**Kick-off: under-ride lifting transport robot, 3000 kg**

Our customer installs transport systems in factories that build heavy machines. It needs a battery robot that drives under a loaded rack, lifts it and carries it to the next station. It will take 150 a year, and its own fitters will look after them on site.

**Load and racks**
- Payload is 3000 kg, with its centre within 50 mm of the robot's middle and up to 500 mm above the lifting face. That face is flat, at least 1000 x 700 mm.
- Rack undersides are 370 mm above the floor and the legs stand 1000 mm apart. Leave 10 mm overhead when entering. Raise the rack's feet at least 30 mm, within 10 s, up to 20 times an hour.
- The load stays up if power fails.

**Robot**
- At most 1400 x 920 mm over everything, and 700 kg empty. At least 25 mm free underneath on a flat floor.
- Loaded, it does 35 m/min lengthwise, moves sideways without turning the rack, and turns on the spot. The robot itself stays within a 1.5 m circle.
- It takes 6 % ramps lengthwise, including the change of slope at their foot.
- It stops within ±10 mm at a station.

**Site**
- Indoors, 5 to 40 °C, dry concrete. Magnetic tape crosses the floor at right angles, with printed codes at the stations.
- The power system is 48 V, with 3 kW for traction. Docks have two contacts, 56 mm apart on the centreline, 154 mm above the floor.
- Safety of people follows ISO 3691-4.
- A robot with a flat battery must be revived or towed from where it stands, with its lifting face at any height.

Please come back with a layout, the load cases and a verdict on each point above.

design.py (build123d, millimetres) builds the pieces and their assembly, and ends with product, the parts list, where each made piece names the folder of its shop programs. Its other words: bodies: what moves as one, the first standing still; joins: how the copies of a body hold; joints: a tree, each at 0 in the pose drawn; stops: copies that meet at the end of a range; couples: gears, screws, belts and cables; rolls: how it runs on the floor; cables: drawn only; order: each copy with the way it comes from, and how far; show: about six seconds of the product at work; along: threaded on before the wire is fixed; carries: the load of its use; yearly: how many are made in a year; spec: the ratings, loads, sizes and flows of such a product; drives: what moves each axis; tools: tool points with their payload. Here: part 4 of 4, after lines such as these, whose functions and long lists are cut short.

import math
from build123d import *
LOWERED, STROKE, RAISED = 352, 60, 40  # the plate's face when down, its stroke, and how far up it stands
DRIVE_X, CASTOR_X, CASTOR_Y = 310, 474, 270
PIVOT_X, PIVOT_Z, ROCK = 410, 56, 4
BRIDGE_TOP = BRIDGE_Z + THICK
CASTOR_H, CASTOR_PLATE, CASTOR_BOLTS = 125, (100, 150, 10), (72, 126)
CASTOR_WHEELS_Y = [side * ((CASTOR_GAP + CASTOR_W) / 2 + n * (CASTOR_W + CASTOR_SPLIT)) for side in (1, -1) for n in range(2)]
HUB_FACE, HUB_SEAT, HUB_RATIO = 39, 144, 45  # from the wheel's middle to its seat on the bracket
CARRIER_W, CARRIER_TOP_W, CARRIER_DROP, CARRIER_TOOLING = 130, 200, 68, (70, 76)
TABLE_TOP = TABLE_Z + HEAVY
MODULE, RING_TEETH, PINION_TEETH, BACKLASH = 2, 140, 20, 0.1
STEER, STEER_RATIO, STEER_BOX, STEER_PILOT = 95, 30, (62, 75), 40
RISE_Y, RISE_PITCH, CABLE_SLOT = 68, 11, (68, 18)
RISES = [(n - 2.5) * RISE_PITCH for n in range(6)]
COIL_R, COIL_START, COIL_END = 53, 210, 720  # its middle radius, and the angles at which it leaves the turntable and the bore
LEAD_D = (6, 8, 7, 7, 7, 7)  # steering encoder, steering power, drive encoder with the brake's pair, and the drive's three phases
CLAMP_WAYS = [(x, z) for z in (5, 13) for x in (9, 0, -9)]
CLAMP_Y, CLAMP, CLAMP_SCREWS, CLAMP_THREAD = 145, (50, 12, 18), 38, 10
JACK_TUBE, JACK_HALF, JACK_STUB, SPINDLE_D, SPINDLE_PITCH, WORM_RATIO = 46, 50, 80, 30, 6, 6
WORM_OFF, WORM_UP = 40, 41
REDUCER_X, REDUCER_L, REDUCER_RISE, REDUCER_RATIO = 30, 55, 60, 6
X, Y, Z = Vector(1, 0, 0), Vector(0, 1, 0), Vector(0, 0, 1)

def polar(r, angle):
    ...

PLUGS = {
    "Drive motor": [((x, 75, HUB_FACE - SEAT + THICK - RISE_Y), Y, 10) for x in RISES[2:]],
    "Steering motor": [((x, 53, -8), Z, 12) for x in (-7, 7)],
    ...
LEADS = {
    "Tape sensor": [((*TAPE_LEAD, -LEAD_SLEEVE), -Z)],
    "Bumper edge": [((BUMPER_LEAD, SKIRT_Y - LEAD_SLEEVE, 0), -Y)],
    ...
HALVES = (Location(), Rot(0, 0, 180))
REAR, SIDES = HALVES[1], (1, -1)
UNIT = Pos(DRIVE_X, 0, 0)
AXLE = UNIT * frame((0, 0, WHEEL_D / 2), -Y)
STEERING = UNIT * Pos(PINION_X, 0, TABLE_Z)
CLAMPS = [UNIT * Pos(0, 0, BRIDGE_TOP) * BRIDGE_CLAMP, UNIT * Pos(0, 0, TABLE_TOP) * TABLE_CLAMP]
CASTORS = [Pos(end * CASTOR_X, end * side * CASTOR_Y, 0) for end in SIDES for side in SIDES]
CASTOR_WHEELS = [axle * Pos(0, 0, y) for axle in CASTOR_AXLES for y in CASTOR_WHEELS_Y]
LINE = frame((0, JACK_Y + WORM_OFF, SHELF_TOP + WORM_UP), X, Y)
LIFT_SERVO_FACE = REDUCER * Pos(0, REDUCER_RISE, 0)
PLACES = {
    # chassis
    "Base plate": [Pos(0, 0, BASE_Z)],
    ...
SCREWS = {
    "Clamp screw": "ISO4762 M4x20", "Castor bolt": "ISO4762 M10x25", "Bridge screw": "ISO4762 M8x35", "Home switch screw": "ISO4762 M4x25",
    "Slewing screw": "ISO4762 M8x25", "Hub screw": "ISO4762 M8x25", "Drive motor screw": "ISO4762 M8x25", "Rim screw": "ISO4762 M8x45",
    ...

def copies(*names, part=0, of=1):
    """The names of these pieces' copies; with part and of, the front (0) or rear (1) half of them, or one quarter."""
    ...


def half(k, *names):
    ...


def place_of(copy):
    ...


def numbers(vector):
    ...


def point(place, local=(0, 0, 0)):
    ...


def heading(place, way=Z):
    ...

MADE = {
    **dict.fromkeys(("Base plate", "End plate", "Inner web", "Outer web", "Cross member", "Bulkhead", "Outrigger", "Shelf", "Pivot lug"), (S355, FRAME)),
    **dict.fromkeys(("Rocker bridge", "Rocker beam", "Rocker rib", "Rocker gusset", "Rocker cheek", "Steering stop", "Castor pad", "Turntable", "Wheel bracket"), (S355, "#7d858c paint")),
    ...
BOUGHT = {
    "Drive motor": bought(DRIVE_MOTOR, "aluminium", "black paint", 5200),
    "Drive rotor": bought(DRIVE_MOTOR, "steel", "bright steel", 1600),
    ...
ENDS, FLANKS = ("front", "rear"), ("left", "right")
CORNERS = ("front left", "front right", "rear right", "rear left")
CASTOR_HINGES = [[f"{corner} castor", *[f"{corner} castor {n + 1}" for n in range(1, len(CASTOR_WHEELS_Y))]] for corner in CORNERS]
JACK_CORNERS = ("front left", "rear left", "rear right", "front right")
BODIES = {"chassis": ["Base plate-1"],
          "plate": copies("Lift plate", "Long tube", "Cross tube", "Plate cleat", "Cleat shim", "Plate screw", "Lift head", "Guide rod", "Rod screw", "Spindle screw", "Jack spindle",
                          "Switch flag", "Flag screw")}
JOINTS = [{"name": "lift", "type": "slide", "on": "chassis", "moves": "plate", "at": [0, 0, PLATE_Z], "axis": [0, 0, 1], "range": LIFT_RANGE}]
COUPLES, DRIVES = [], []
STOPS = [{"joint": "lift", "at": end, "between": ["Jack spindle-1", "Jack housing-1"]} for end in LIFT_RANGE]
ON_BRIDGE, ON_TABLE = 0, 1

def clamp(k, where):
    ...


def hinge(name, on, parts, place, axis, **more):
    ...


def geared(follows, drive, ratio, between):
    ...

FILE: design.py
for k, (end, flank, turn, sign) in enumerate(zip(ENDS, FLANKS, HALVES, SIDES)):
    rocker, steering, wheel, pinion = (f"{end} {link}" for link in ("rocker", "steering", "wheel", "pinion"))
    # nothing drives or holds a rocker: the floor sets it through its drive wheel and two castors
    hinge(rocker, "chassis", half(k, "Rocker bridge", "Rocker beam", "Rocker rib", "Rocker gusset", "Rocker cheek", "Castor pad", "Pivot bush", "Limit dowel", "Castor plate", "Castor bolt",
                                  "Ring gear", "Slewing outer ring", "Bridge screw", "Steering stop", "Home switch", "Home switch screw") + clamp(k, ON_BRIDGE),
          turn * Pos(PIVOT_X, 0, PIVOT_Z), sign * Y, range=[-ROCK, ROCK], holds_by="load")
    STOPS += [{"joint": rocker, "at": angle, "between": [half(k, "Limit dowel")[0], half(k, "Pivot lug")[0]]} for angle in (-ROCK, ROCK)]
    hinge(steering, rocker, half(k, "Turntable", "Wheel bracket", "Slewing inner ring", "Slewing dowel", "Slewing screw", "Hub carrier", "Hub screw", "Drive motor",
                                 "Drive motor screw", "Steering gearbox", "Steering gearbox screw", "Steering motor", "Steering motor screw") + clamp(k, ON_TABLE),
          turn * UNIT * Pos(0, 0, TABLE_TOP), Z, range=[-STEER, STEER])
    hinge(wheel, steering, half(k, "Tyre", "Wheel rim", "Hub drum", "Rim screw"), turn * AXLE, Y)
    hinge(f"{end} drive rotor", steering, half(k, "Drive rotor", "Hub sun"), turn * AXLE, Y)
    hinge(pinion, steering, half(k, "Pinion", "Steering output", "Pinion washer", "Pinion screw"), turn * STEERING, Z)
    hinge(f"{end} steering rotor", steering, half(k, "Steering rotor", "Steering sun"), turn * STEERING, Z)
    hinge(f"{flank} line shaft", "chassis", half(k, "Line shaft", "Key", "Coupling", "Coupling spider", "Set screw", "Jack worm", "Reducer output"), turn * LINE, sign * X)
    hinge(f"{flank} lift rotor", "chassis", half(k, "Lift rotor", "Reducer input"), turn * LIFT_SERVO_FACE, sign * X)
    for n in (2 * k, 2 * k + 1):
        hinge(f"{CORNERS[n]} swivel", rocker, [f"Castor fork-{n + 1}"], CASTORS[n] * Pos(0, 0, CASTOR_H), Z)
        for w, name in enumerate(CASTOR_HINGES[n], n * len(CASTOR_WHEELS_Y)):
            hinge(name, f"{CORNERS[n]} swivel", copies("Castor tyre", "Castor wheel", part=w, of=len(CASTOR_WHEELS)), CASTOR_WHEELS[w], Y)
        hinge(f"{JACK_CORNERS[n]} worm wheel", "chassis", [f"Jack worm wheel-{n + 1}"], PLACES["Jack worm wheel"][n] * Pos(0, 0, WORM_UP), Z)
        geared(f"{JACK_CORNERS[n]} worm wheel", "lift", -360 / SPINDLE_PITCH, [f"Jack worm wheel-{n + 1}", f"Jack spindle-{n + 1}"])
    geared(f"{flank} line shaft", f"{JACK_CORNERS[2 * k]} worm wheel", WORM_RATIO, [half(k, "Jack worm")[0], half(k, "Jack worm wheel")[0]])
    geared(f"{flank} lift rotor", f"{flank} line shaft", REDUCER_RATIO, half(k, "Reducer input", "Reducer output"))
    geared(f"{end} drive rotor", wheel, -HUB_RATIO, half(k, "Hub sun", "Hub drum"))
    COUPLES.append({"follows": pinion, "drive": steering, "ratio": RING_TEETH / PINION_TEETH, "between": half(k, "Pinion", "Ring gear"), "planet": True})
    geared(f"{end} steering rotor", pinion, STEER_RATIO, half(k, "Steering sun", "Steering output"))
    # 4.8 N m x 45 x 0.93, and 1.27 N m x 210 x 0.87; at the amplifiers' limits the hub gives 400 of its 450 N m, the steering gearbox 59 of its 60
    DRIVES += [{"joint": wheel, "by": half(k, "Drive motor", "Drive rotor"), "rated": 200, "peak": 400, "speed": 382, "brake": True},
               {"joint": steering, "by": half(k, "Steering motor", "Steering rotor"), "rated": 220, "peak": 400, "speed": 60}]
# Each side's servo gives 2.39 N m x 6 x 0.95 to two jacks that rise 1 mm a turn at 25% efficiency: 21 kN.
# Their absolute encoders are compared; 0.3 mm between the sides, or a fault of either, stops and brakes both.
DRIVES.append({"joint": "lift", "by": half(0, "Lift motor", "Lift rotor"), "rated": 42000, "peak": 80000, "speed": 8, "brake": True})


def pairs(first, second, how):
    """Joins the copies of two pieces in their order; where one has more copies, they are shared out evenly."""
    a, b = copies(first), copies(second)
    count = max(len(a), len(b))
    return [[a[n * len(a) // count], b[n * len(b) // count], how] for n in range(count)]


JOINS = [
    # MIG fillet welds; the skirts' butt welds, and the shells' TIG welds, are ground flush
    *[join for name in ("Skirt", "Inner web", "Outer web", "Cross member", "Bulkhead", "Outrigger", "Pivot lug") for join in pairs(name, "Base plate", "weld")],
    *[join for name in ("Inner web", "Outer web") for join in pairs("Bulkhead", name, "weld") + pairs(name, "Shelf", "weld")],
    *pairs("Bulkhead", "Shelf", "weld"),  # plug welds
    *[[member, web_, "weld"] for member in copies("Cross member") for web_ in copies("Inner web")],
    *[[f"Outrigger-{n}", f"{name}-{side}", "weld"] for n, side in ((1, 1), (2, 2), (3, 2), (4, 1)) for name in ("Shelf", "Inner web", "Outer web")],
    *[join for name in ("Outrigger", "Skirt", "End plate") for join in pairs("Pivot lug", name, "weld")],
    ["Skirt-1", "Skirt-2", "weld"], *pairs("End plate", "Skirt", "weld"),
    *[join for name in ("Rocker bridge", "Rocker cheek", "Castor pad") for join in pairs(name, "Rocker beam", "weld")],
    *[join for name in ("Rocker bridge", "Rocker beam", "Castor pad") for join in pairs("Rocker rib", name, "weld")],
    *[join for name in ("Rocker rib", "Rocker cheek", "Castor pad") for join in pairs("Rocker gusset", name, "weld")],
    *pairs("Rocker cheek", "Castor pad", "weld"), *pairs("Steering stop", "Rocker bridge", "weld"),
    *pairs("Wheel bracket", "Turntable", "weld"),
    *pairs("Long tube", "Lift plate", "weld"), *pairs("Cross tube", "Lift plate", "weld"), *pairs("Plate cleat", "Lift plate", "weld"),
    *pairs("Shell wall", "Shell shoulder", "weld"), *pairs("Shell tier", "Shell shoulder", "weld"),
    *pairs("Pivot bush", "Rocker cheek", "press"), *pairs("Pivot pin", "Pivot lug", "press"), *pairs("Guide bush", "Guide sleeve", "press"), *pairs("Limit dowel", "Rocker cheek", "press"),
    *pairs("Slewing dowel", "Turntable", "press"),
    *[[nut_, f"Shell {'wall' if n % 4 < 2 else 'tier'}-{n // 4 + 1}", "press"] for n, nut_ in enumerate(copies("Clinch nut"))],
    *pairs("Bezel nut", "Shell wall", "press"), *pairs("Deck standoff", "Shell shoulder", "press"), *pairs("Lid standoff", "Battery strap", "press"),
    *pairs("Lid nut", "Battery lid", "press"), *pairs("Board standoff", "Control tray", "press"), *pairs("Pocket stud", "Side panel", "press"), *pairs("Fan stud", "Vent pocket", "press"),
    # self-adhesive backs
    *pairs("Bumper edge", "Bumper rail", "glue"), *pairs("Battery mat", "Battery tray", "glue"), *pairs("Battery pad", "Battery strap", "glue"),
    *[[shim, f"Skirt-{1 if place.position.X > 0 else 2}", "glue"] for shim, place in zip(copies("Shell shim"), PLACES["Shell shim"])],
    # the charging plate is bought with its pads in it
    *pairs("Plus pad", "Charging plate", "press"), *pairs("Minus pad", "Charging plate", "press"),
]


# ---------------------------------------------------------------- order of assembly
def put(parts, way=None, travel=0):
    return [{"put": parts, "from": numbers(way), "travel": travel} if travel else {"put": parts}]


def fit(parts, travel=None, side=1):
    """Each copy comes along its own axis; screws need only their length."""
    ways = {}
    for copy in parts:
        ways.setdefault(tuple(heading(place_of(copy), side * Z)), []).append(copy)
    return [step for way, group in ways.items() for step in put(group, way, travel or int(SCREWS[group[0].rpartition("-")[0]].split("x")[1]) + 2)]


def aside(name, *steps):
    return [{"group": name, "steps": [step for some in steps for step in some]}]


def clamp_on(k, where):
    block_, *screws = clamp(k, where)
    return fit([block_], 20) + fit(screws)


def drive_unit(k):
    """The wheel goes on last: it also comes off with everything else in place."""
    out = -SIDES[k] * Y
    return aside(
        f"{ENDS[k]} drive unit", put(half(k, "Turntable")), put(half(k, "Wheel bracket"), -Z, 20),
        put(half(k, "Hub carrier", "Hub drum", "Hub sun"), out, 30), fit(half(k, "Hub screw")),
        put(half(k, "Drive motor", "Drive rotor"), -out, 50), fit(half(k, "Drive motor screw")),
        put(half(k, "Steering gearbox", "Steering output", "Steering sun"), -Z, 50), fit(half(k, "Steering gearbox screw")),
        put(half(k, "Steering motor", "Steering rotor"), -Z, 40), fit(half(k, "Steering motor screw")),
        fit(half(k, "Pinion"), 35), fit(half(k, "Pinion washer"), 10), fit(half(k, "Pinion screw")), clamp_on(k, ON_TABLE),
        fit(half(k, "Slewing dowel"), 20), put(half(k, "Slewing inner ring", "Slewing outer ring"), Z, 40), fit(half(k, "Slewing screw")), fit(half(k, "Ring gear"), 40),
        put(half(k, "Wheel rim", "Tyre"), out, 90), fit(half(k, "Rim screw")))


def rocker_set(k):
    name = f"{ENDS[k]} rocker set"
    return (drive_unit(k) + aside(
        name, put(half(k, "Rocker beam")), put(half(k, "Rocker bridge"), Z, 30), put(half(k, "Castor pad", "Steering stop"), -Z, 20), put(half(k, "Rocker cheek"), Z, 100),
        put(half(k, "Rocker rib"), -SIDES[k] * X, 170), put(half(k, "Rocker gusset"), -SIDES[k] * X, 120),
        fit(half(k, "Pivot bush"), 15), put(half(k, "Home switch"), -Z, 20), fit(half(k, "Home switch screw")),
        put([f"@{ENDS[k]} drive unit"], -Z, 60), fit(half(k, "Bridge screw")), clamp_on(k, ON_BRIDGE))
        + put([f"@{name}"], Z, 260) + put(half(k, "Shim ring"), Z, 230) + fit(half(k, "Pivot pin"), 40) + fit(half(k, "Limit dowel"), 40))


def lift_drive(k):
    name, along = f"{FLANKS[k]} lift drive", SIDES[k] * X
    jacks = [copies("Jack housing", "Jack worm", "Jack worm wheel", "Jack spindle", part=n, of=4) for n in (2 * k, 2 * k + 1)]
    couplings = [copies("Coupling", "Coupling spider", part=n, of=4) for n in (2 * k, 2 * k + 1)]
    return aside(
        name, put(half(k, "Line shaft")), fit(half(k, "Key"), 10), put(half(k, "Lift reducer", "Reducer output", "Reducer input"), along, 160),
        put(half(k, "Lift motor", "Lift rotor"), -along, 50), fit(half(k, "Lift motor screw")),
        *[put(coupling, end * along, 35) + put(jack, end * along, 35) for coupling, jack, end in zip(couplings, jacks, SIDES)],
        fit(half(k, "Set screw"))) + put([f"@{name}"], Z, 160)


def side_tray(k):
    name, out = f"{FLANKS[k]} side tray", SIDES[k] * Y
    units = half(k, "Drive amplifier", "Servo amplifier", "Distribution block") + copies(*[("Radio", "Charging fuse", "Charging socket"), ("Converter", "Fuse holder")][k])
    screws = half(k, "Side unit screw") + copies("Socket screw") * (k == 0)
    return aside(name, put(half(k, "Side tray")), put(units, out, 20), fit(screws)) + put([f"@{name}"], Z, 240)


def switch_set(k):
    name, nuts = f"{FLANKS[k]} end switches", half(k, "Switch nut")
    return aside(name, put(half(k, "Switch plate")), fit(half(k, "End switch"), 25), fit(nuts, 35)) + put([f"@{name}"], Z, 130) + fit(half(k, "Switch plate screw"))


def duct_set(k):
    name = f"{FLANKS[k]} duct"
    return aside(name, put(half(k, "Cable duct")), fit(half(k, "Duct grommet"), 10)) + put([f"@{name}"], Z, 60)


def scanner_set(k):
    name = f"{ENDS[k]} scanner set"
    return aside(name, put(half(k, "Scanner bracket")), fit(half(k, "Scanner"), 20), fit(half(k, "Scanner screw"))) + put([f"@{name}"], Z, 220)


def shell_set(k):
    name, out = f"{ENDS[k]} shell", SIDES[k] * X
    return aside(
        name, put(half(k, "Shell wall")), put(half(k, "Shell shoulder"), Z, 20), put(half(k, "Shell tier"), Z, 20),
        fit(half(k, "Clinch nut", "Bezel nut"), 10), fit(half(k, "Deck standoff"), 25, -1),
        put(half(k, "Stop button", "Stop button head"), out, 25), put(half(k, "Stop button nut"), -out, 20), put(half(k, "Stop button contacts"), -out, 20),
        put(half(k, "Knob"), out, 25), put(half(k, "Knob nut"), -out, 20), put(half(k, "Knob contacts"), -out, 20),
        put(half(k, "Deck"), Z, 40), fit(half(k, "Deck screw")),
    ) + [{"put": [f"@{name}"], "path": [[0, 0, 37], [SIDES[k] * 620, 0, 0]]}]


def sleeve_set(n):
    name, bushes = f"{JACK_CORNERS[n]} guide", copies("Guide bush", part=n, of=4)
    return aside(name, put([f"Guide sleeve-{n + 1}"]), put(bushes[:1], -Z, 35), put(bushes[1:], Z, 35)) + put([f"@{name}"], Z, 120)


def head_set(n):
    name = f"{JACK_CORNERS[n]} lift head"
    flag = put(half(n // 2, "Switch flag"), -Z, 20) + fit(half(n // 2, "Flag screw")) if n % 2 else []
    return aside(name, put([f"Lift head-{n + 1}"]), put([f"Guide rod-{n + 1}"], -Z, 20), fit([f"Rod screw-{n + 1}"]), flag) + put([f"@{name}"], Z, 270)


def panel_set(k):
    name, out = f"{FLANKS[k]} panel", SIDES[k] * Y
    return aside(
        name, put(half(k, "Side panel")), put(half(k, "Pocket stud"), out, 15), put(half(k, "Vent pocket"), -out, 20), put(half(k, "Pocket nut"), -out, 15),
        put(half(k, "Fan stud"), out, 50), put(half(k, "Fan"), -out, 30), put(half(k, "Fan nut"), -out, 15)) + put([f"@{name}"], out, 120)


def strap_set(k):
    name = f"{ENDS[k]} battery strap"
    return aside(name, put(half(k, "Battery strap")), fit(half(k, "Lid standoff"), 25, -1), put(half(k, "Battery pad"), -Z, 20)) + put([f"@{name}"], Z, 150)


def both(steps, count=2):
    return [step for k in range(count) for step in steps(k)]


ORDER = [
    *put(copies("Base plate")), *put(copies("Inner web"), Z, 20), *put(copies("Cross member"), Z, 90), *put(copies("Bulkhead"), Z, 90), *put(copies("Outer web"), Z, 90),
    *put(copies("Outrigger"), Z, 90), *put(copies("Shelf"), Z, 30), *put(copies("Pivot lug"), Z, 120), *put(copies("End plate"), -Z, 20), *both(lambda k: put(half(k, "Skirt"), -Z, 90)),
    *both(sleeve_set, 4), *fit(copies("Sleeve screw")), *both(switch_set), *both(rocker_set),
    *both(lambda n: put(copies("Castor plate", "Castor fork", "Castor wheel", "Castor tyre", part=n, of=4), -Z, 100), 4), *fit(copies("Castor bolt")),
    *both(lift_drive), *fit(copies("Jack bolt")), *fit(copies("Reducer bolt")),
    *put(copies("Battery tray"), Z, 200), *fit(copies("Battery tray screw")), *put(copies("Floor camera"), -Z, 80), *fit(copies("Camera screw")),
    *put(copies("Battery mat"), Z, 190), *put(copies("Battery"), Z, 190), *both(strap_set), *fit(copies("Strap screw")),
    *put(copies("Sensor mount"), -Z, 45), *fit(copies("Mount screw")), *both(side_tray), *fit(copies("Side tray screw")), *fit(copies("Tray post"), 100), *fit(copies("Post foot screw")),
    *aside("control shelf", put(copies("Control tray")), fit(copies("Board standoff"), 15, -1)), *put(["@control shelf"], Z, 100), *put(copies("Power tray"), Z, 100), *fit(copies("Post head screw")),
    *fit(copies("Controller", "Safety controller", "Sensor board", "Contactor", "Speaker"), 80), *fit(copies("End unit screw")), *fit(copies("Board screw")),
    *fit(copies("Bus bar", "Cable lug"), 30), *fit(copies("Spring washer"), 20), *fit(copies("Terminal nut"), 20),
    *both(scanner_set), *fit(copies("Bracket screw")), *both(duct_set), *fit(copies("Duct screw")), *fit(copies("Tape sensor"), 20), *fit(copies("Tape sensor screw")),
    *both(lambda n: put([f"Bumper block-{n + 1}"], heading(PLACES["Bumper block"][n], X), 40) + put([f"Bumper rail-{n + 1}"], heading(PLACES["Bumper rail"][n], X + Y), 40), 4), *fit(copies("Rail screw", "Rail end screw")),
    *[{"put": [edge], "path": [heading(place_of(edge), 15 * Y), heading(place_of(edge), 30 * (X + Y))]} for edge in copies("Bumper edge")],
    *aside("lid", put(copies("Battery lid")), fit(copies("Lid nut"), 10)), *put(["@lid"], Z, 70), *fit(copies("Lid screw")), *both(head_set, 4), *fit(copies("Spindle screw")),
    # The jacks are now run to both ends of the stroke, and the end switches are set from above.
    *aside("load plate", put(copies("Lift plate")), put(copies("Long tube"), -Z, 20), put(copies("Cross tube", "Plate cleat"), -Z, 40)),
    *put(["@load plate"], Z, 60), *put(copies("Cleat shim"), -Z, 22), *fit(copies("Plate screw")),
    # The shells come off under the raised plate. With the plate down and no power, the side panels give the way
    # to the fuses and the plate's screws, and the plate is hoisted off by its eye bolts, as it is for the battery.
    *fit(copies("Shell shim"), 10), *both(shell_set), *fit(copies("Sensor cover"), 30), *fit(copies("Cover screw")),
    *put(copies("Display", "Screen"), X, 35), *put(copies("Charging frame"), -X, 35), *fit(copies("Service socket", "Aerial"), 35), *fit(copies("Bezel screw")),
    *put(copies("Charging plate", "Plus pad", "Minus pad"), -X, 35), *fit(copies("Charging screw")),
    *both(panel_set), *fit(copies("Panel screw")),
]

# ---------------------------------------------------------------- cables
# Supply rails
#   48 V drive rail, 97 A rated and 185 A for seconds (both wheels and both steerings at peak; the lift runs only at rest), from a battery of 125 and 250 A:
#       battery plus, 125 A slow fuse behind the right side panel (pulled, it isolates the drives), contactors 1 and 2 in series, left distribution block;
#       battery minus, right block. Single cores of 35 mm2, insulated for 125 C. Two links of 16 mm2, fused at 80 A, give each block its second pole.
#       The blocks fuse each amplifier's feed. Motors brake into the battery, which is charged only so far that it takes this.
#   48 V auxiliary rail, 6 A: from the battery's own fused outlet to the converter, so that the controls outlast a stop. The converter's second input
#       comes from the charging plate's fused outlet, through a diode that keeps the pads dead: a dock wakes the controls though the battery has cut off.
#   48 V charging rail, 40 A: battery's charging inlet, 50 A fuse behind the left side panel, contactor 3, charging plate; minus to the left block.
#       A hand charger's socket behind the same panel joins at the fuse, and needs neither contactor nor controls. Single cores of 10 mm2.
#   24 V rail, 6.5 A of the converter's 10: through the sensor board's fuses to the brakes and the amplifiers' logic (3.3 A), the controller with
#       what it feeds (1.7 A), the safety controller with scanners and coils (1.1 A), the fans and the tape sensors (0.4 A).
# Motors, brakes and encoders
#   Drive motors, 35 A and 70 A at peak: the drive amplifier of their end; three screened cores of 6 mm2, and an encoder cable with the brake's pair.
#   Steering motors, 11 A and 20 A at peak: the first servo amplifier of that tray; 4 x 1 mm2, and an encoder cable.
#   Lift motors, 19 A and 36 A at peak: the second servo amplifier; 4 x 2.5 mm2, and an encoder cable with the brake's pair.
#   The six leads of a drive unit are drag-chain cables. Steering winds and unwinds their coil of 510 degrees like a clock spring, between radii of 37 and 76 mm.
#   One cable runs from the safety controller through all six amplifiers. It holds two channels of safe torque off, the brakes' switched 24 V,
#       24 V for their logic, and the CAN bus with the safe encoder data, which goes on to the battery.
# Safety controller
#   Inputs on two channels: scanners, stop buttons, bumper edges, the rear (reset) knob; over the bus, wheel speeds, steering angles and lift heights,
#       by which it picks the scanners' fields and lets it creep between a rack's legs. The plate comes down only while both fields are free.
#   A scanner's field slows and stops it under control. A stop button, a bumper or a missed ramp gives a stop of category 1: the motors brake for 0.6 s
#       at most, then torque and the brakes' supply are cut, and then contactors 1 and 2 drop. Their mirror contacts must have closed before a reset.
#   With the wheels turned across it allows half speed and 1.1 m/s2 only, also in a stop; below 0.1 m/s the wheels may give their peak torque,
#       to swing the castors round. A load is set down again if the two lift motors' currents differ by over a third, which is 45 mm off the middle.
#   It holds contactor 3 only at rest on the dock, and stops the robot if that mirror contact shows live pads.
#   A pendant with its own 24 V and a hold-to-run button, plugged into the service socket, releases the wheel brakes of a dead robot, so that it can be towed.
# Sensors, buttons and fans
#   Home switches: an input of the steering amplifier. End switches: the lift amplifier's two limit inputs, which cut its torque that way.
#   The front knob wakes the battery. Tape sensors: the second CAN bus, on the sensor board, which also switches the fans.
#   Radio, floor camera, display, service socket and speaker: ports of the controller, which feed them. A coaxial lead joins radio and aerial.
# Ways
#   Whatever runs along the robot lies in the two ducts, and from their ends goes to the end trays, 10 mm or more from a rocker at its stop.
#   The two links cross on the battery, between its straps. The small leads from the middle lie on the shelves, under the lift motors.
# The ties that hold the cables to ducts, shelves, posts and trays, and the spare length at plugs on the shells and panels, are not drawn
PLUS, MINUS, MOTOR, FEED, SIGNAL, BUS, SAFE = (f"{colour} plastic" for colour in ("#b3261e", "#1b1c1e", "#e07a1c", "#3a3d40", "#8d9296", "#6b3fa0", "#e8c51a"))
BEND = 3.2  # a fixed cable's bend radius, in diameters
UNDER_Z, RISE_OVER, CLAMP_RUN, COIL_STEPS = (181, 170), 10, 30, 5  # the steering's two leads pass under the turntable; all six arch into its clamp


def ducted(x0, x1, y, z):
    """A straight run that lies in a duct."""
    return [(x0, y, z), (x1, y, z)]


# The leads of the front drive unit, in the order of LEAD_D: sheath, motor's plug, amplifier's plug, corners beyond the bridge's clamp.
STEERED = [
    (SIGNAL, ("Steering motor-1", 0), ("Servo amplifier-1", 0), [(372, 275, 280), (334, 346, 246), (205, 367, 234)]),
    (MOTOR, ("Steering motor-1", 1), ("Servo amplifier-1", 1), [(363, 275, 280), (334, 349, 214), (223, 367, 237)]),
    (SIGNAL, ("Drive motor-1", 0), ("Drive amplifier-1", 0), [(354, 277, 280), (308, 367, 226)]),
    (MOTOR, ("Drive motor-1", 1), ("Drive amplifier-1", 1), [(372, 275, 288), (320, 382, 236)]),
    (MOTOR, ("Drive motor-1", 2), ("Drive amplifier-1", 2), [(363, 278, 288), (308, 382, 236)]),
    (MOTOR, ("Drive motor-1", 3), ("Drive amplifier-1", 3), [(354, 278, 288), (296, 382, 236)]),
]
# Diameter, sheath, the two plugs, the corners between them. These stand on the left; the right has them turned by 180 degrees.
PAIRED = [
    (10, FEED, ("Distribution block-1", 1), ("Drive amplifier-1", 4), [(72, 382, 148), (135, 358, 236), (258, 375, 245)]),
    (7, FEED, ("Distribution block-1", 0), ("Servo amplifier-1", 2), [(72, 366, 181), (131, 387, 254), (169, 382, 232)]),
    (8, FEED, ("Distribution block-1", 7), ("Servo amplifier-2", 2), [(-72, 382, 155), (-169, 390, 232), (-223, 382, 232)]),
    (10, MOTOR, ("Lift motor-1", 0), ("Servo amplifier-2", 1), [(-149, 332, 255), (-169, 367, 241)]),
    (7, SIGNAL, ("Lift motor-1", 1), ("Servo amplifier-2", 0), [(-137, 332, 231), (-187, 367, 227)]),
    (8, BUS, ("Drive amplifier-1", 6), ("Servo amplifier-1", 3), [(278, 375, 249), (223, 382, 248)]),
    (8, BUS, ("Servo amplifier-1", 4), ("Servo amplifier-2", 3), [(187, 382, 231), (173, 376, 258), (147, 387, 273), *ducted(105, -117, 372, 269), (-169, 382, 225)]),
    (4, SIGNAL, ("Home switch-1", 0), ("Servo amplifier-1", 5), [(272, 215.7, 238), (304, 252, 216), (304, 290, 216), (187, 367, 219)]),
    (4, SIGNAL, ("End switch-1", 0), ("Servo amplifier-2", 6), [(-140, 178, 175), (-78, 191, 144), (-78, 349, 144), (-180, 349, 215), (-223, 367, 220)]),
    (4, SIGNAL, ("End switch-2", 0), ("Servo amplifier-2", 5), [(-140, 172, 237), (-116, 224, 144), (-116, 349, 144), (-189, 347, 217), (-205, 367, 229)]),
]
SINGLE = [
    # 48 V and 24 V
    (12, PLUS, ("Battery-1", 0), ("Fuse holder-1", 1), [(-141, -160, 251.5), (-90, -289, 260), (-115, -378, 227)]),
    (12, PLUS, ("Fuse holder-1", 0), ("Cable lug-1", 0), [(-133, -378, 212), *ducted(-135, -492, -372, 274), (-547, -343, 229), (-574, -76, 256), (-548, 22, 252)]),
    (12, PLUS, ("Cable lug-2", 0), ("Distribution block-1", 6), [(-548, 250, 252), *ducted(-511, -207, 380, 273), (-150, 368, 239), (-72, 366, 181)]),
    (12, MINUS, ("Battery-1", 1), ("Distribution block-2", 2), [(-153, -190, 216.5), (-102, -273, 226), (-102, -375, 226), (-24, -366, 157)]),
    (9, PLUS, ("Distribution block-1", 2), ("Distribution block-2", 4),
     [(24, 366, 181), (92, 361, 240), (92, 312, 287), (-6, 177, 285), (-7, -229, 286), (-89, -232, 256), (-94, -363, 230), (24, -366, 152)]),
    (9, MINUS, ("Distribution block-1", 3), ("Distribution block-2", 5),
     [(24, 382, 150), (92, 365, 229), (92, 230, 229), (-26, 227, 288), (-25, -219, 287), (-92, -303, 287), (-91, -374, 232), (-17, -374, 177), (24, -382, 154)]),
    (7, PLUS, ("Battery-1", 2), ("Charging fuse-1", 1), [(110, 160, 223.5), (89, 329, 220), (115, 378, 219)]),
    (7, PLUS, ("Charging fuse-1", 0), ("Cable lug-3", 0), [(133, 378, 263), *ducted(108, -496, 362, 272), (-528, 258, 250), (-528, 82, 250), (-548, -32, 252)]),
    (7, PLUS, ("Cable lug-4", 0), ("Charging plate-1", 1), [(-548, -200, 252), (-530, -304, 188), (-530, -34, 189), (-556, -26, 154)]),
    (7, MINUS, ("Charging plate-1", 0), ("Distribution block-1", 4),
     [(-556, 26, 154), (-530, 29, 189), (-530, 245, 189), (-537, 303, 223), *ducted(-497, -195, 370, 277), (-24, 366, 177)]),
    (7, PLUS, ("Charging socket-1", 0), ("Charging fuse-1", 2), [(-124, 366, 64), (133, 374, 64)]),
    (7, MINUS, ("Charging socket-1", 1), ("Distribution block-1", 8), [(-124, 382, 59), (-99, 375, 50), (-72, 382, 54)]),
    (5, FEED, ("Charging plate-1", 2), ("Converter-1", 2),
     [(-543, 0, 154), (-559, -7, 190), (-559, -287, 190), *ducted(-503, -156, -388, 261), (-103, -370, 262), (-29, -365, 265), (60, -370, 260), (145, -365, 264), (210, -375, 263), (296, -375, 263)]),
    (6, FEED, ("Battery-1", 3), ("Converter-1", 0), [(101, -195, 251.5), (124, -244, 149), (132, -346, 143), (219, -348, 215), (276, -375, 230)]),
    (6, FEED, ("Converter-1", 1), ("Sensor board-1", 0), [*ducted(316, 507, -375, 275), (518, -104, 236), (518, 53, 236), (506, 104, 226)]),
    (6, FEED, ("Sensor board-1", 6), ("Controller-1", 7), [(560, 129, 229), (578, 48, 231), (551, -112, 264)]),
    (5, FEED, ("Sensor board-1", 5), ("Safety controller-1", 17), [(560, 104, 217), (559, 42, 280)]),
    (5, FEED, ("Sensor board-1", 1), ("Safety controller-1", 11), [(506, 129, 220), (515, 60, 255), (533, 42, 260)]),
    (4, FEED, ("Fan-1", 0), ("Sensor board-1", 3), [(-77, 374, 222), (-7, 375, 167), (138, 371, 259), *ducted(161, 489, 387, 261), (523, 354, 234), (506, 179, 223)]),
    (4, FEED, ("Fan-2", 0), ("Sensor board-1", 7), [(140, -374, 222), *ducted(199, 505, -366, 263), (560, 154, 228)]),
    # safety circuit
    (5, SAFE, ("Stop button contacts-1", 0), ("Safety controller-1", 16), [(546, 255, 212), (537, 69, 215), (559, 22, 294)]),
    (5, SAFE, ("Stop button contacts-2", 0), ("Safety controller-1", 1), [(-546, -255, 210), *ducted(-538, 485, -358, 269), (502, -356, 275), (522, -86, 243), (507, -38, 265)]),
    (6, SAFE, ("Scanner-1", 0), ("Safety controller-1", 4), [(403, 329, 261), (339, 368, 243), *ducted(353, 444, 388, 272), (541, 341, 267), (540, 94, 267), (507, 22, 259)]),
    (6, SAFE, ("Scanner-2", 0), ("Safety controller-1", 0), [(-407, -329, 261), (-331, -373, 242), *ducted(-316, 508, -361, 278), (507, -58, 259)]),
    (4, SAFE, ("Bumper edge-1", 0), ("Safety controller-1", 15), [(155, 370, 52), (349, 370, 52), *ducted(353, 493, 372, 264), (531, 347, 233), (525, 89, 212), (559, 2, 267)]),
    (4, SAFE, ("Bumper edge-2", 0), ("Safety controller-1", 13), [(155, -375, 52), (349, -375, 52), *ducted(358, 488, -372, 261), (531, -290, 234), (531, -99, 234), (559, -38, 259)]),
    (4, SAFE, ("Bumper edge-3", 0), ("Safety controller-1", 7), [(-155, -363, 52), (343, -363, 52), *ducted(350, 504, -376, 263), (574, -166, 233), (533, -38, 256)]),
    (4, SAFE, ("Bumper edge-4", 0), ("Safety controller-1", 10), [(-155, 370, 52), (356, 375, 64), *ducted(356, 541, 375, 261), (533, 22, 254)]),
    (4, SAFE, ("Knob contacts-2", 0), ("Safety controller-1", 9), [(-548, 158, 190), (-548, 235, 190), *ducted(-492, 490, 359, 266), (540, 347, 242), (555, 131, 211), (533, 2, 272)]),
    (4, SAFE, ("Contactor-1", 0), ("Safety controller-1", 3), [(-499, 102, 215), (-514, 253, 203), *ducted(-498, 486, 362, 261), (538, 347, 238), (547, 115, 212), (507, 2, 260)]),
    (4, SAFE, ("Contactor-2", 0), ("Safety controller-1", 8), [(-500, 190, 215), (-507, 340, 223), *ducted(-492, 486, 358, 262), (540, 341, 244), (539, 10, 243), (533, -18, 271)]),
    (4, SAFE, ("Contactor-3", 0), ("Safety controller-1", 2),
     [(-501, -86, 215), (-500, -111, 204), (-496, -209, 204), (-549, -335, 243), *ducted(-491, 498, -357, 264), (517, -227, 234), (527, -71, 234), (507, -18, 261)]),
    (5, SAFE, ("Service socket-1", 1), ("Safety controller-1", 14), [(545, -231, 150), (536, -247, 235), (540, -67, 235), (559, -18, 271)]),
    (5, SAFE, ("Safety controller-1", 6), ("Controller-1", 3), [(533, -58, 256), (509, -112, 258)]),
    # amplifiers' chain and CAN
    (8, BUS, ("Safety controller-1", 5), ("Drive amplifier-1", 5), [(507, 42, 266), (548, 340, 277), *ducted(443, 336, 375, 272)]),
    (8, BUS, ("Servo amplifier-2", 4), ("Drive amplifier-2", 5),
     [(-205, 382, 212), *ducted(-178, -508, 370, 267), (-521, 273, 189), (-519, -238, 190), (-516, -362, 232), *ducted(-495, -336, -375, 263)]),
    (5, BUS, ("Servo amplifier-4", 4), ("Battery-1", 4), [(205, -382, 223), (205, -348, 223), (121, -346, 144), (121, -243, 144), (98, -175, 251.5)]),
    (4, BUS, ("Tape sensor-1", 0), ("Sensor board-1", 9), [(556, 30, 50), (558, 105, 51), (558, 105, 190), (558, 274, 190), (560, 204, 234)]),
    (4, BUS, ("Tape sensor-2", 0), ("Sensor board-1", 4), [(-30, 363, 50), (358, 362, 51), *ducted(361, 505, 380, 265), (505, 380, 236), (506, 204, 222)]),
    (4, BUS, ("Tape sensor-3", 0), ("Sensor board-1", 2),
     [(-556, -30, 50), (-558, 109, 51), (-558, 109, 192), (-558, 238, 192), *ducted(-498, 492, 363, 265), (513, 366, 233), (506, 154, 228)]),
    (4, BUS, ("Tape sensor-4", 0), ("Sensor board-1", 8),
     [(30, -370, 50), (338, -370, 50), *ducted(338, 478, -370, 272), (499, -357, 262), (576, -237, 210), (576, 134, 210), (560, 179, 229)]),
    # other signals
    (4, SIGNAL, ("Knob contacts-1", 0), ("Battery-1", 5),
     [(548, -158, 191), (548, -234, 191), *ducted(490, 167, -382, 261), (130, -349, 223), (61, -347, 143), (61, -257, 143), (102, -155, 251.5)]),
    (5, SIGNAL, ("Radio-1", 0), ("Controller-1", 2),
     [(-276, 375, 215), (-309, 373, 265), (-221, 387, 262), (-143, 387, 262), *ducted(-86, 496, 367, 262), (501, 375, 229), (516, 153, 212), (532, -68, 261), (509, -144, 256)]),
    (5, SIGNAL, ("Radio-1", 1), ("Aerial-1", 0), [*ducted(-316, -492, 375, 262), (-558, 245, 150)]),
    (5, SIGNAL, ("Floor camera-1", 0), ("Controller-1", 1),
     [(0, -45, 83), (81, -82, 82), (84, -227, 144), (84, -344, 144), (129, -348, 212), *ducted(188, 498, -381, 269), (509, -176, 256)]),
    (5, SIGNAL, ("Display-1", 0), ("Controller-1", 6), [(553, 30, 154), (524, 23, 190), (524, -260, 189), (542, -224, 234), (551, -144, 264)]),
    (5, SIGNAL, ("Service socket-1", 0), ("Controller-1", 4), [(547, -259, 150), (520, -222, 247), (551, -208, 273)]),
    (4, SIGNAL, ("Speaker-1", 0), ("Controller-1", 0), [(-533, -206, 255), (-542, -336, 263), *ducted(-495, 491, -361, 261), (496, -348, 257), (509, -208, 253)]),
]


def plug(copy, n):
    return point(place_of(copy), (PLUGS | LEADS)[copy.rpartition("-")[0]][n][0])


def rounded(d, way, carriers=()):
    """Link, point and direction along straight lines with rounded corners; the first corners ride on the carriers, the rest on the chassis."""
    points = [Vector(spot) for spot in way]
    legs = [(b - a).normalized() for a, b in zip(points, points[1:])]
    through = []
    for link, corner, before, after in zip([*carriers] + [None] * len(way), points, legs[:1] + legs, legs + legs[-1:]):
        turn = before.get_angle(after)
        back = max(BEND * d * math.tan(math.radians(turn) / 2), 1.5)
        through += [(link, corner - before * back, before), (link, corner + after * back, after)] if turn > 0.1 else [(link, corner, after)]
    return through


def steered(n, start, end, way):
    """From a motor up through the turntable and its clamp, round the coil, and through the bridge's clamp to an amplifier."""
    d, (x, z), foot = LEAD_D[n], CLAMP_WAYS[n], plug(*start)
    rise, bridge, table = (DRIVE_X + RISES[n], RISE_Y), CLAMPS[ON_BRIDGE], CLAMPS[ON_TABLE]
    under = [(*spot, UNDER_Z[n]) for spot in (foot[:2], (DRIVE_X - CARRIER_TOP_W / 2 - d, RISE_Y), rise)] if n < len(UNDER_Z) else []
    lower = [foot, *under, (*rise, TABLE_TOP + z + RISE_OVER), point(table, (x, -CLAMP_RUN - x, z)), point(table, (x, CLAMP[1], z))]
    upper = [*[point(bridge, (x, y, z)) for y in (-CLAMP_Y, CLAMP[1], CLAMP_RUN)], *way, plug(*end)]
    r, climb = COIL_R + x, (BRIDGE_TOP - TABLE_TOP) / (COIL_END - COIL_START)
    coil = [("steering" if k < COIL_STEPS / 2 else "rocker", Vector(point(UNIT, (*polar(r, angle), TABLE_TOP + z + climb * (angle - COIL_START)))),
             Vector(*polar(r, angle + 90), math.degrees(climb)).normalized())
            for k in range(1, COIL_STEPS) for angle in [COIL_START + k * (COIL_END - COIL_START) / COIL_STEPS]]
    return rounded(d, lower, ["steering"] * len(lower)) + coil + rounded(d, upper, ["rocker"] * 3)


def cable(d, sheath, through, k=0):
    return {"d": d, "finish": sheath, "through": [[f"{ENDS[k]} {link}" if link else "chassis", point(HALVES[k], spot), heading(HALVES[k], leg)] for link, spot, leg in through]}


CABLES = [cable(d, sheath, rounded(d, [plug(*start), *way, plug(*end)])) for d, sheath, start, end, way in SINGLE]
for k in range(2):
    for d, sheath, start, end, way in PAIRED:
        CABLES.append(cable(d, sheath, rounded(d, [plug(*start), *way, plug(*end)], ["rocker"] * 2 if "Home" in start[0] else []), k))
    for n, (sheath, *run) in enumerate(STEERED):
        CABLES.append(cable(LEAD_D[n], sheath, steered(n, *run), k))

PAYLOAD_KG = 3000
STEER_ACROSS = {f"{end} steering": 90 for end in ENDS} | {f"{corner} swivel": 90 for corner in CORNERS}

product = {
    "name": "Heavy-duty lifting transport robot, 3000 kg",
    "yearly": 150,
    "pieces": {**{name: {"folder": name.lower().replace(" ", "_"), "material": material, "finish": finish} for name, (material, finish) in MADE.items()}, **BOUGHT},
    "bodies": BODIES,
    "joins": JOINS,
    "joints": JOINTS,
    "stops": STOPS,
    "couples": COUPLES,
    "drives": DRIVES,
    "rolls": {"along": [1, 0, 0], "wheels": [[f"{end} wheel", f"Tyre-{k + 1}"] for k, end in enumerate(ENDS)] + [[name, BODIES[name][0]] for names in CASTOR_HINGES for name in names]},
    "tools": [{"on": "Lift plate-1", "at": [0, 0, LOWERED + RAISED], "payload_kg": PAYLOAD_KG}],
    "carries": [{"on": ["Lift plate-1"], "newtons": round(PAYLOAD_KG * 9.81)}],
    "cables": CABLES,
    "order": ORDER,
    "show": [{"move": {"lift": -RAISED}, "seconds": 0.6}, {"move": {"roll": 500}, "seconds": 1.1}, {"move": {"lift": STROKE - RAISED}, "seconds": 1},
             {"move": STEER_ACROSS, "seconds": 0.8}, {"move": dict.fromkeys(STEER_ACROSS, 0), "seconds": 0.8},
             {"move": {"roll": 1000}, "seconds": 1.1}, {"move": {"lift": -RAISED}, "seconds": 0.9}],
    "spec": {"size": [1280, 830, None], "grams": 600000, "volts": 48, "watts": 3000},
}
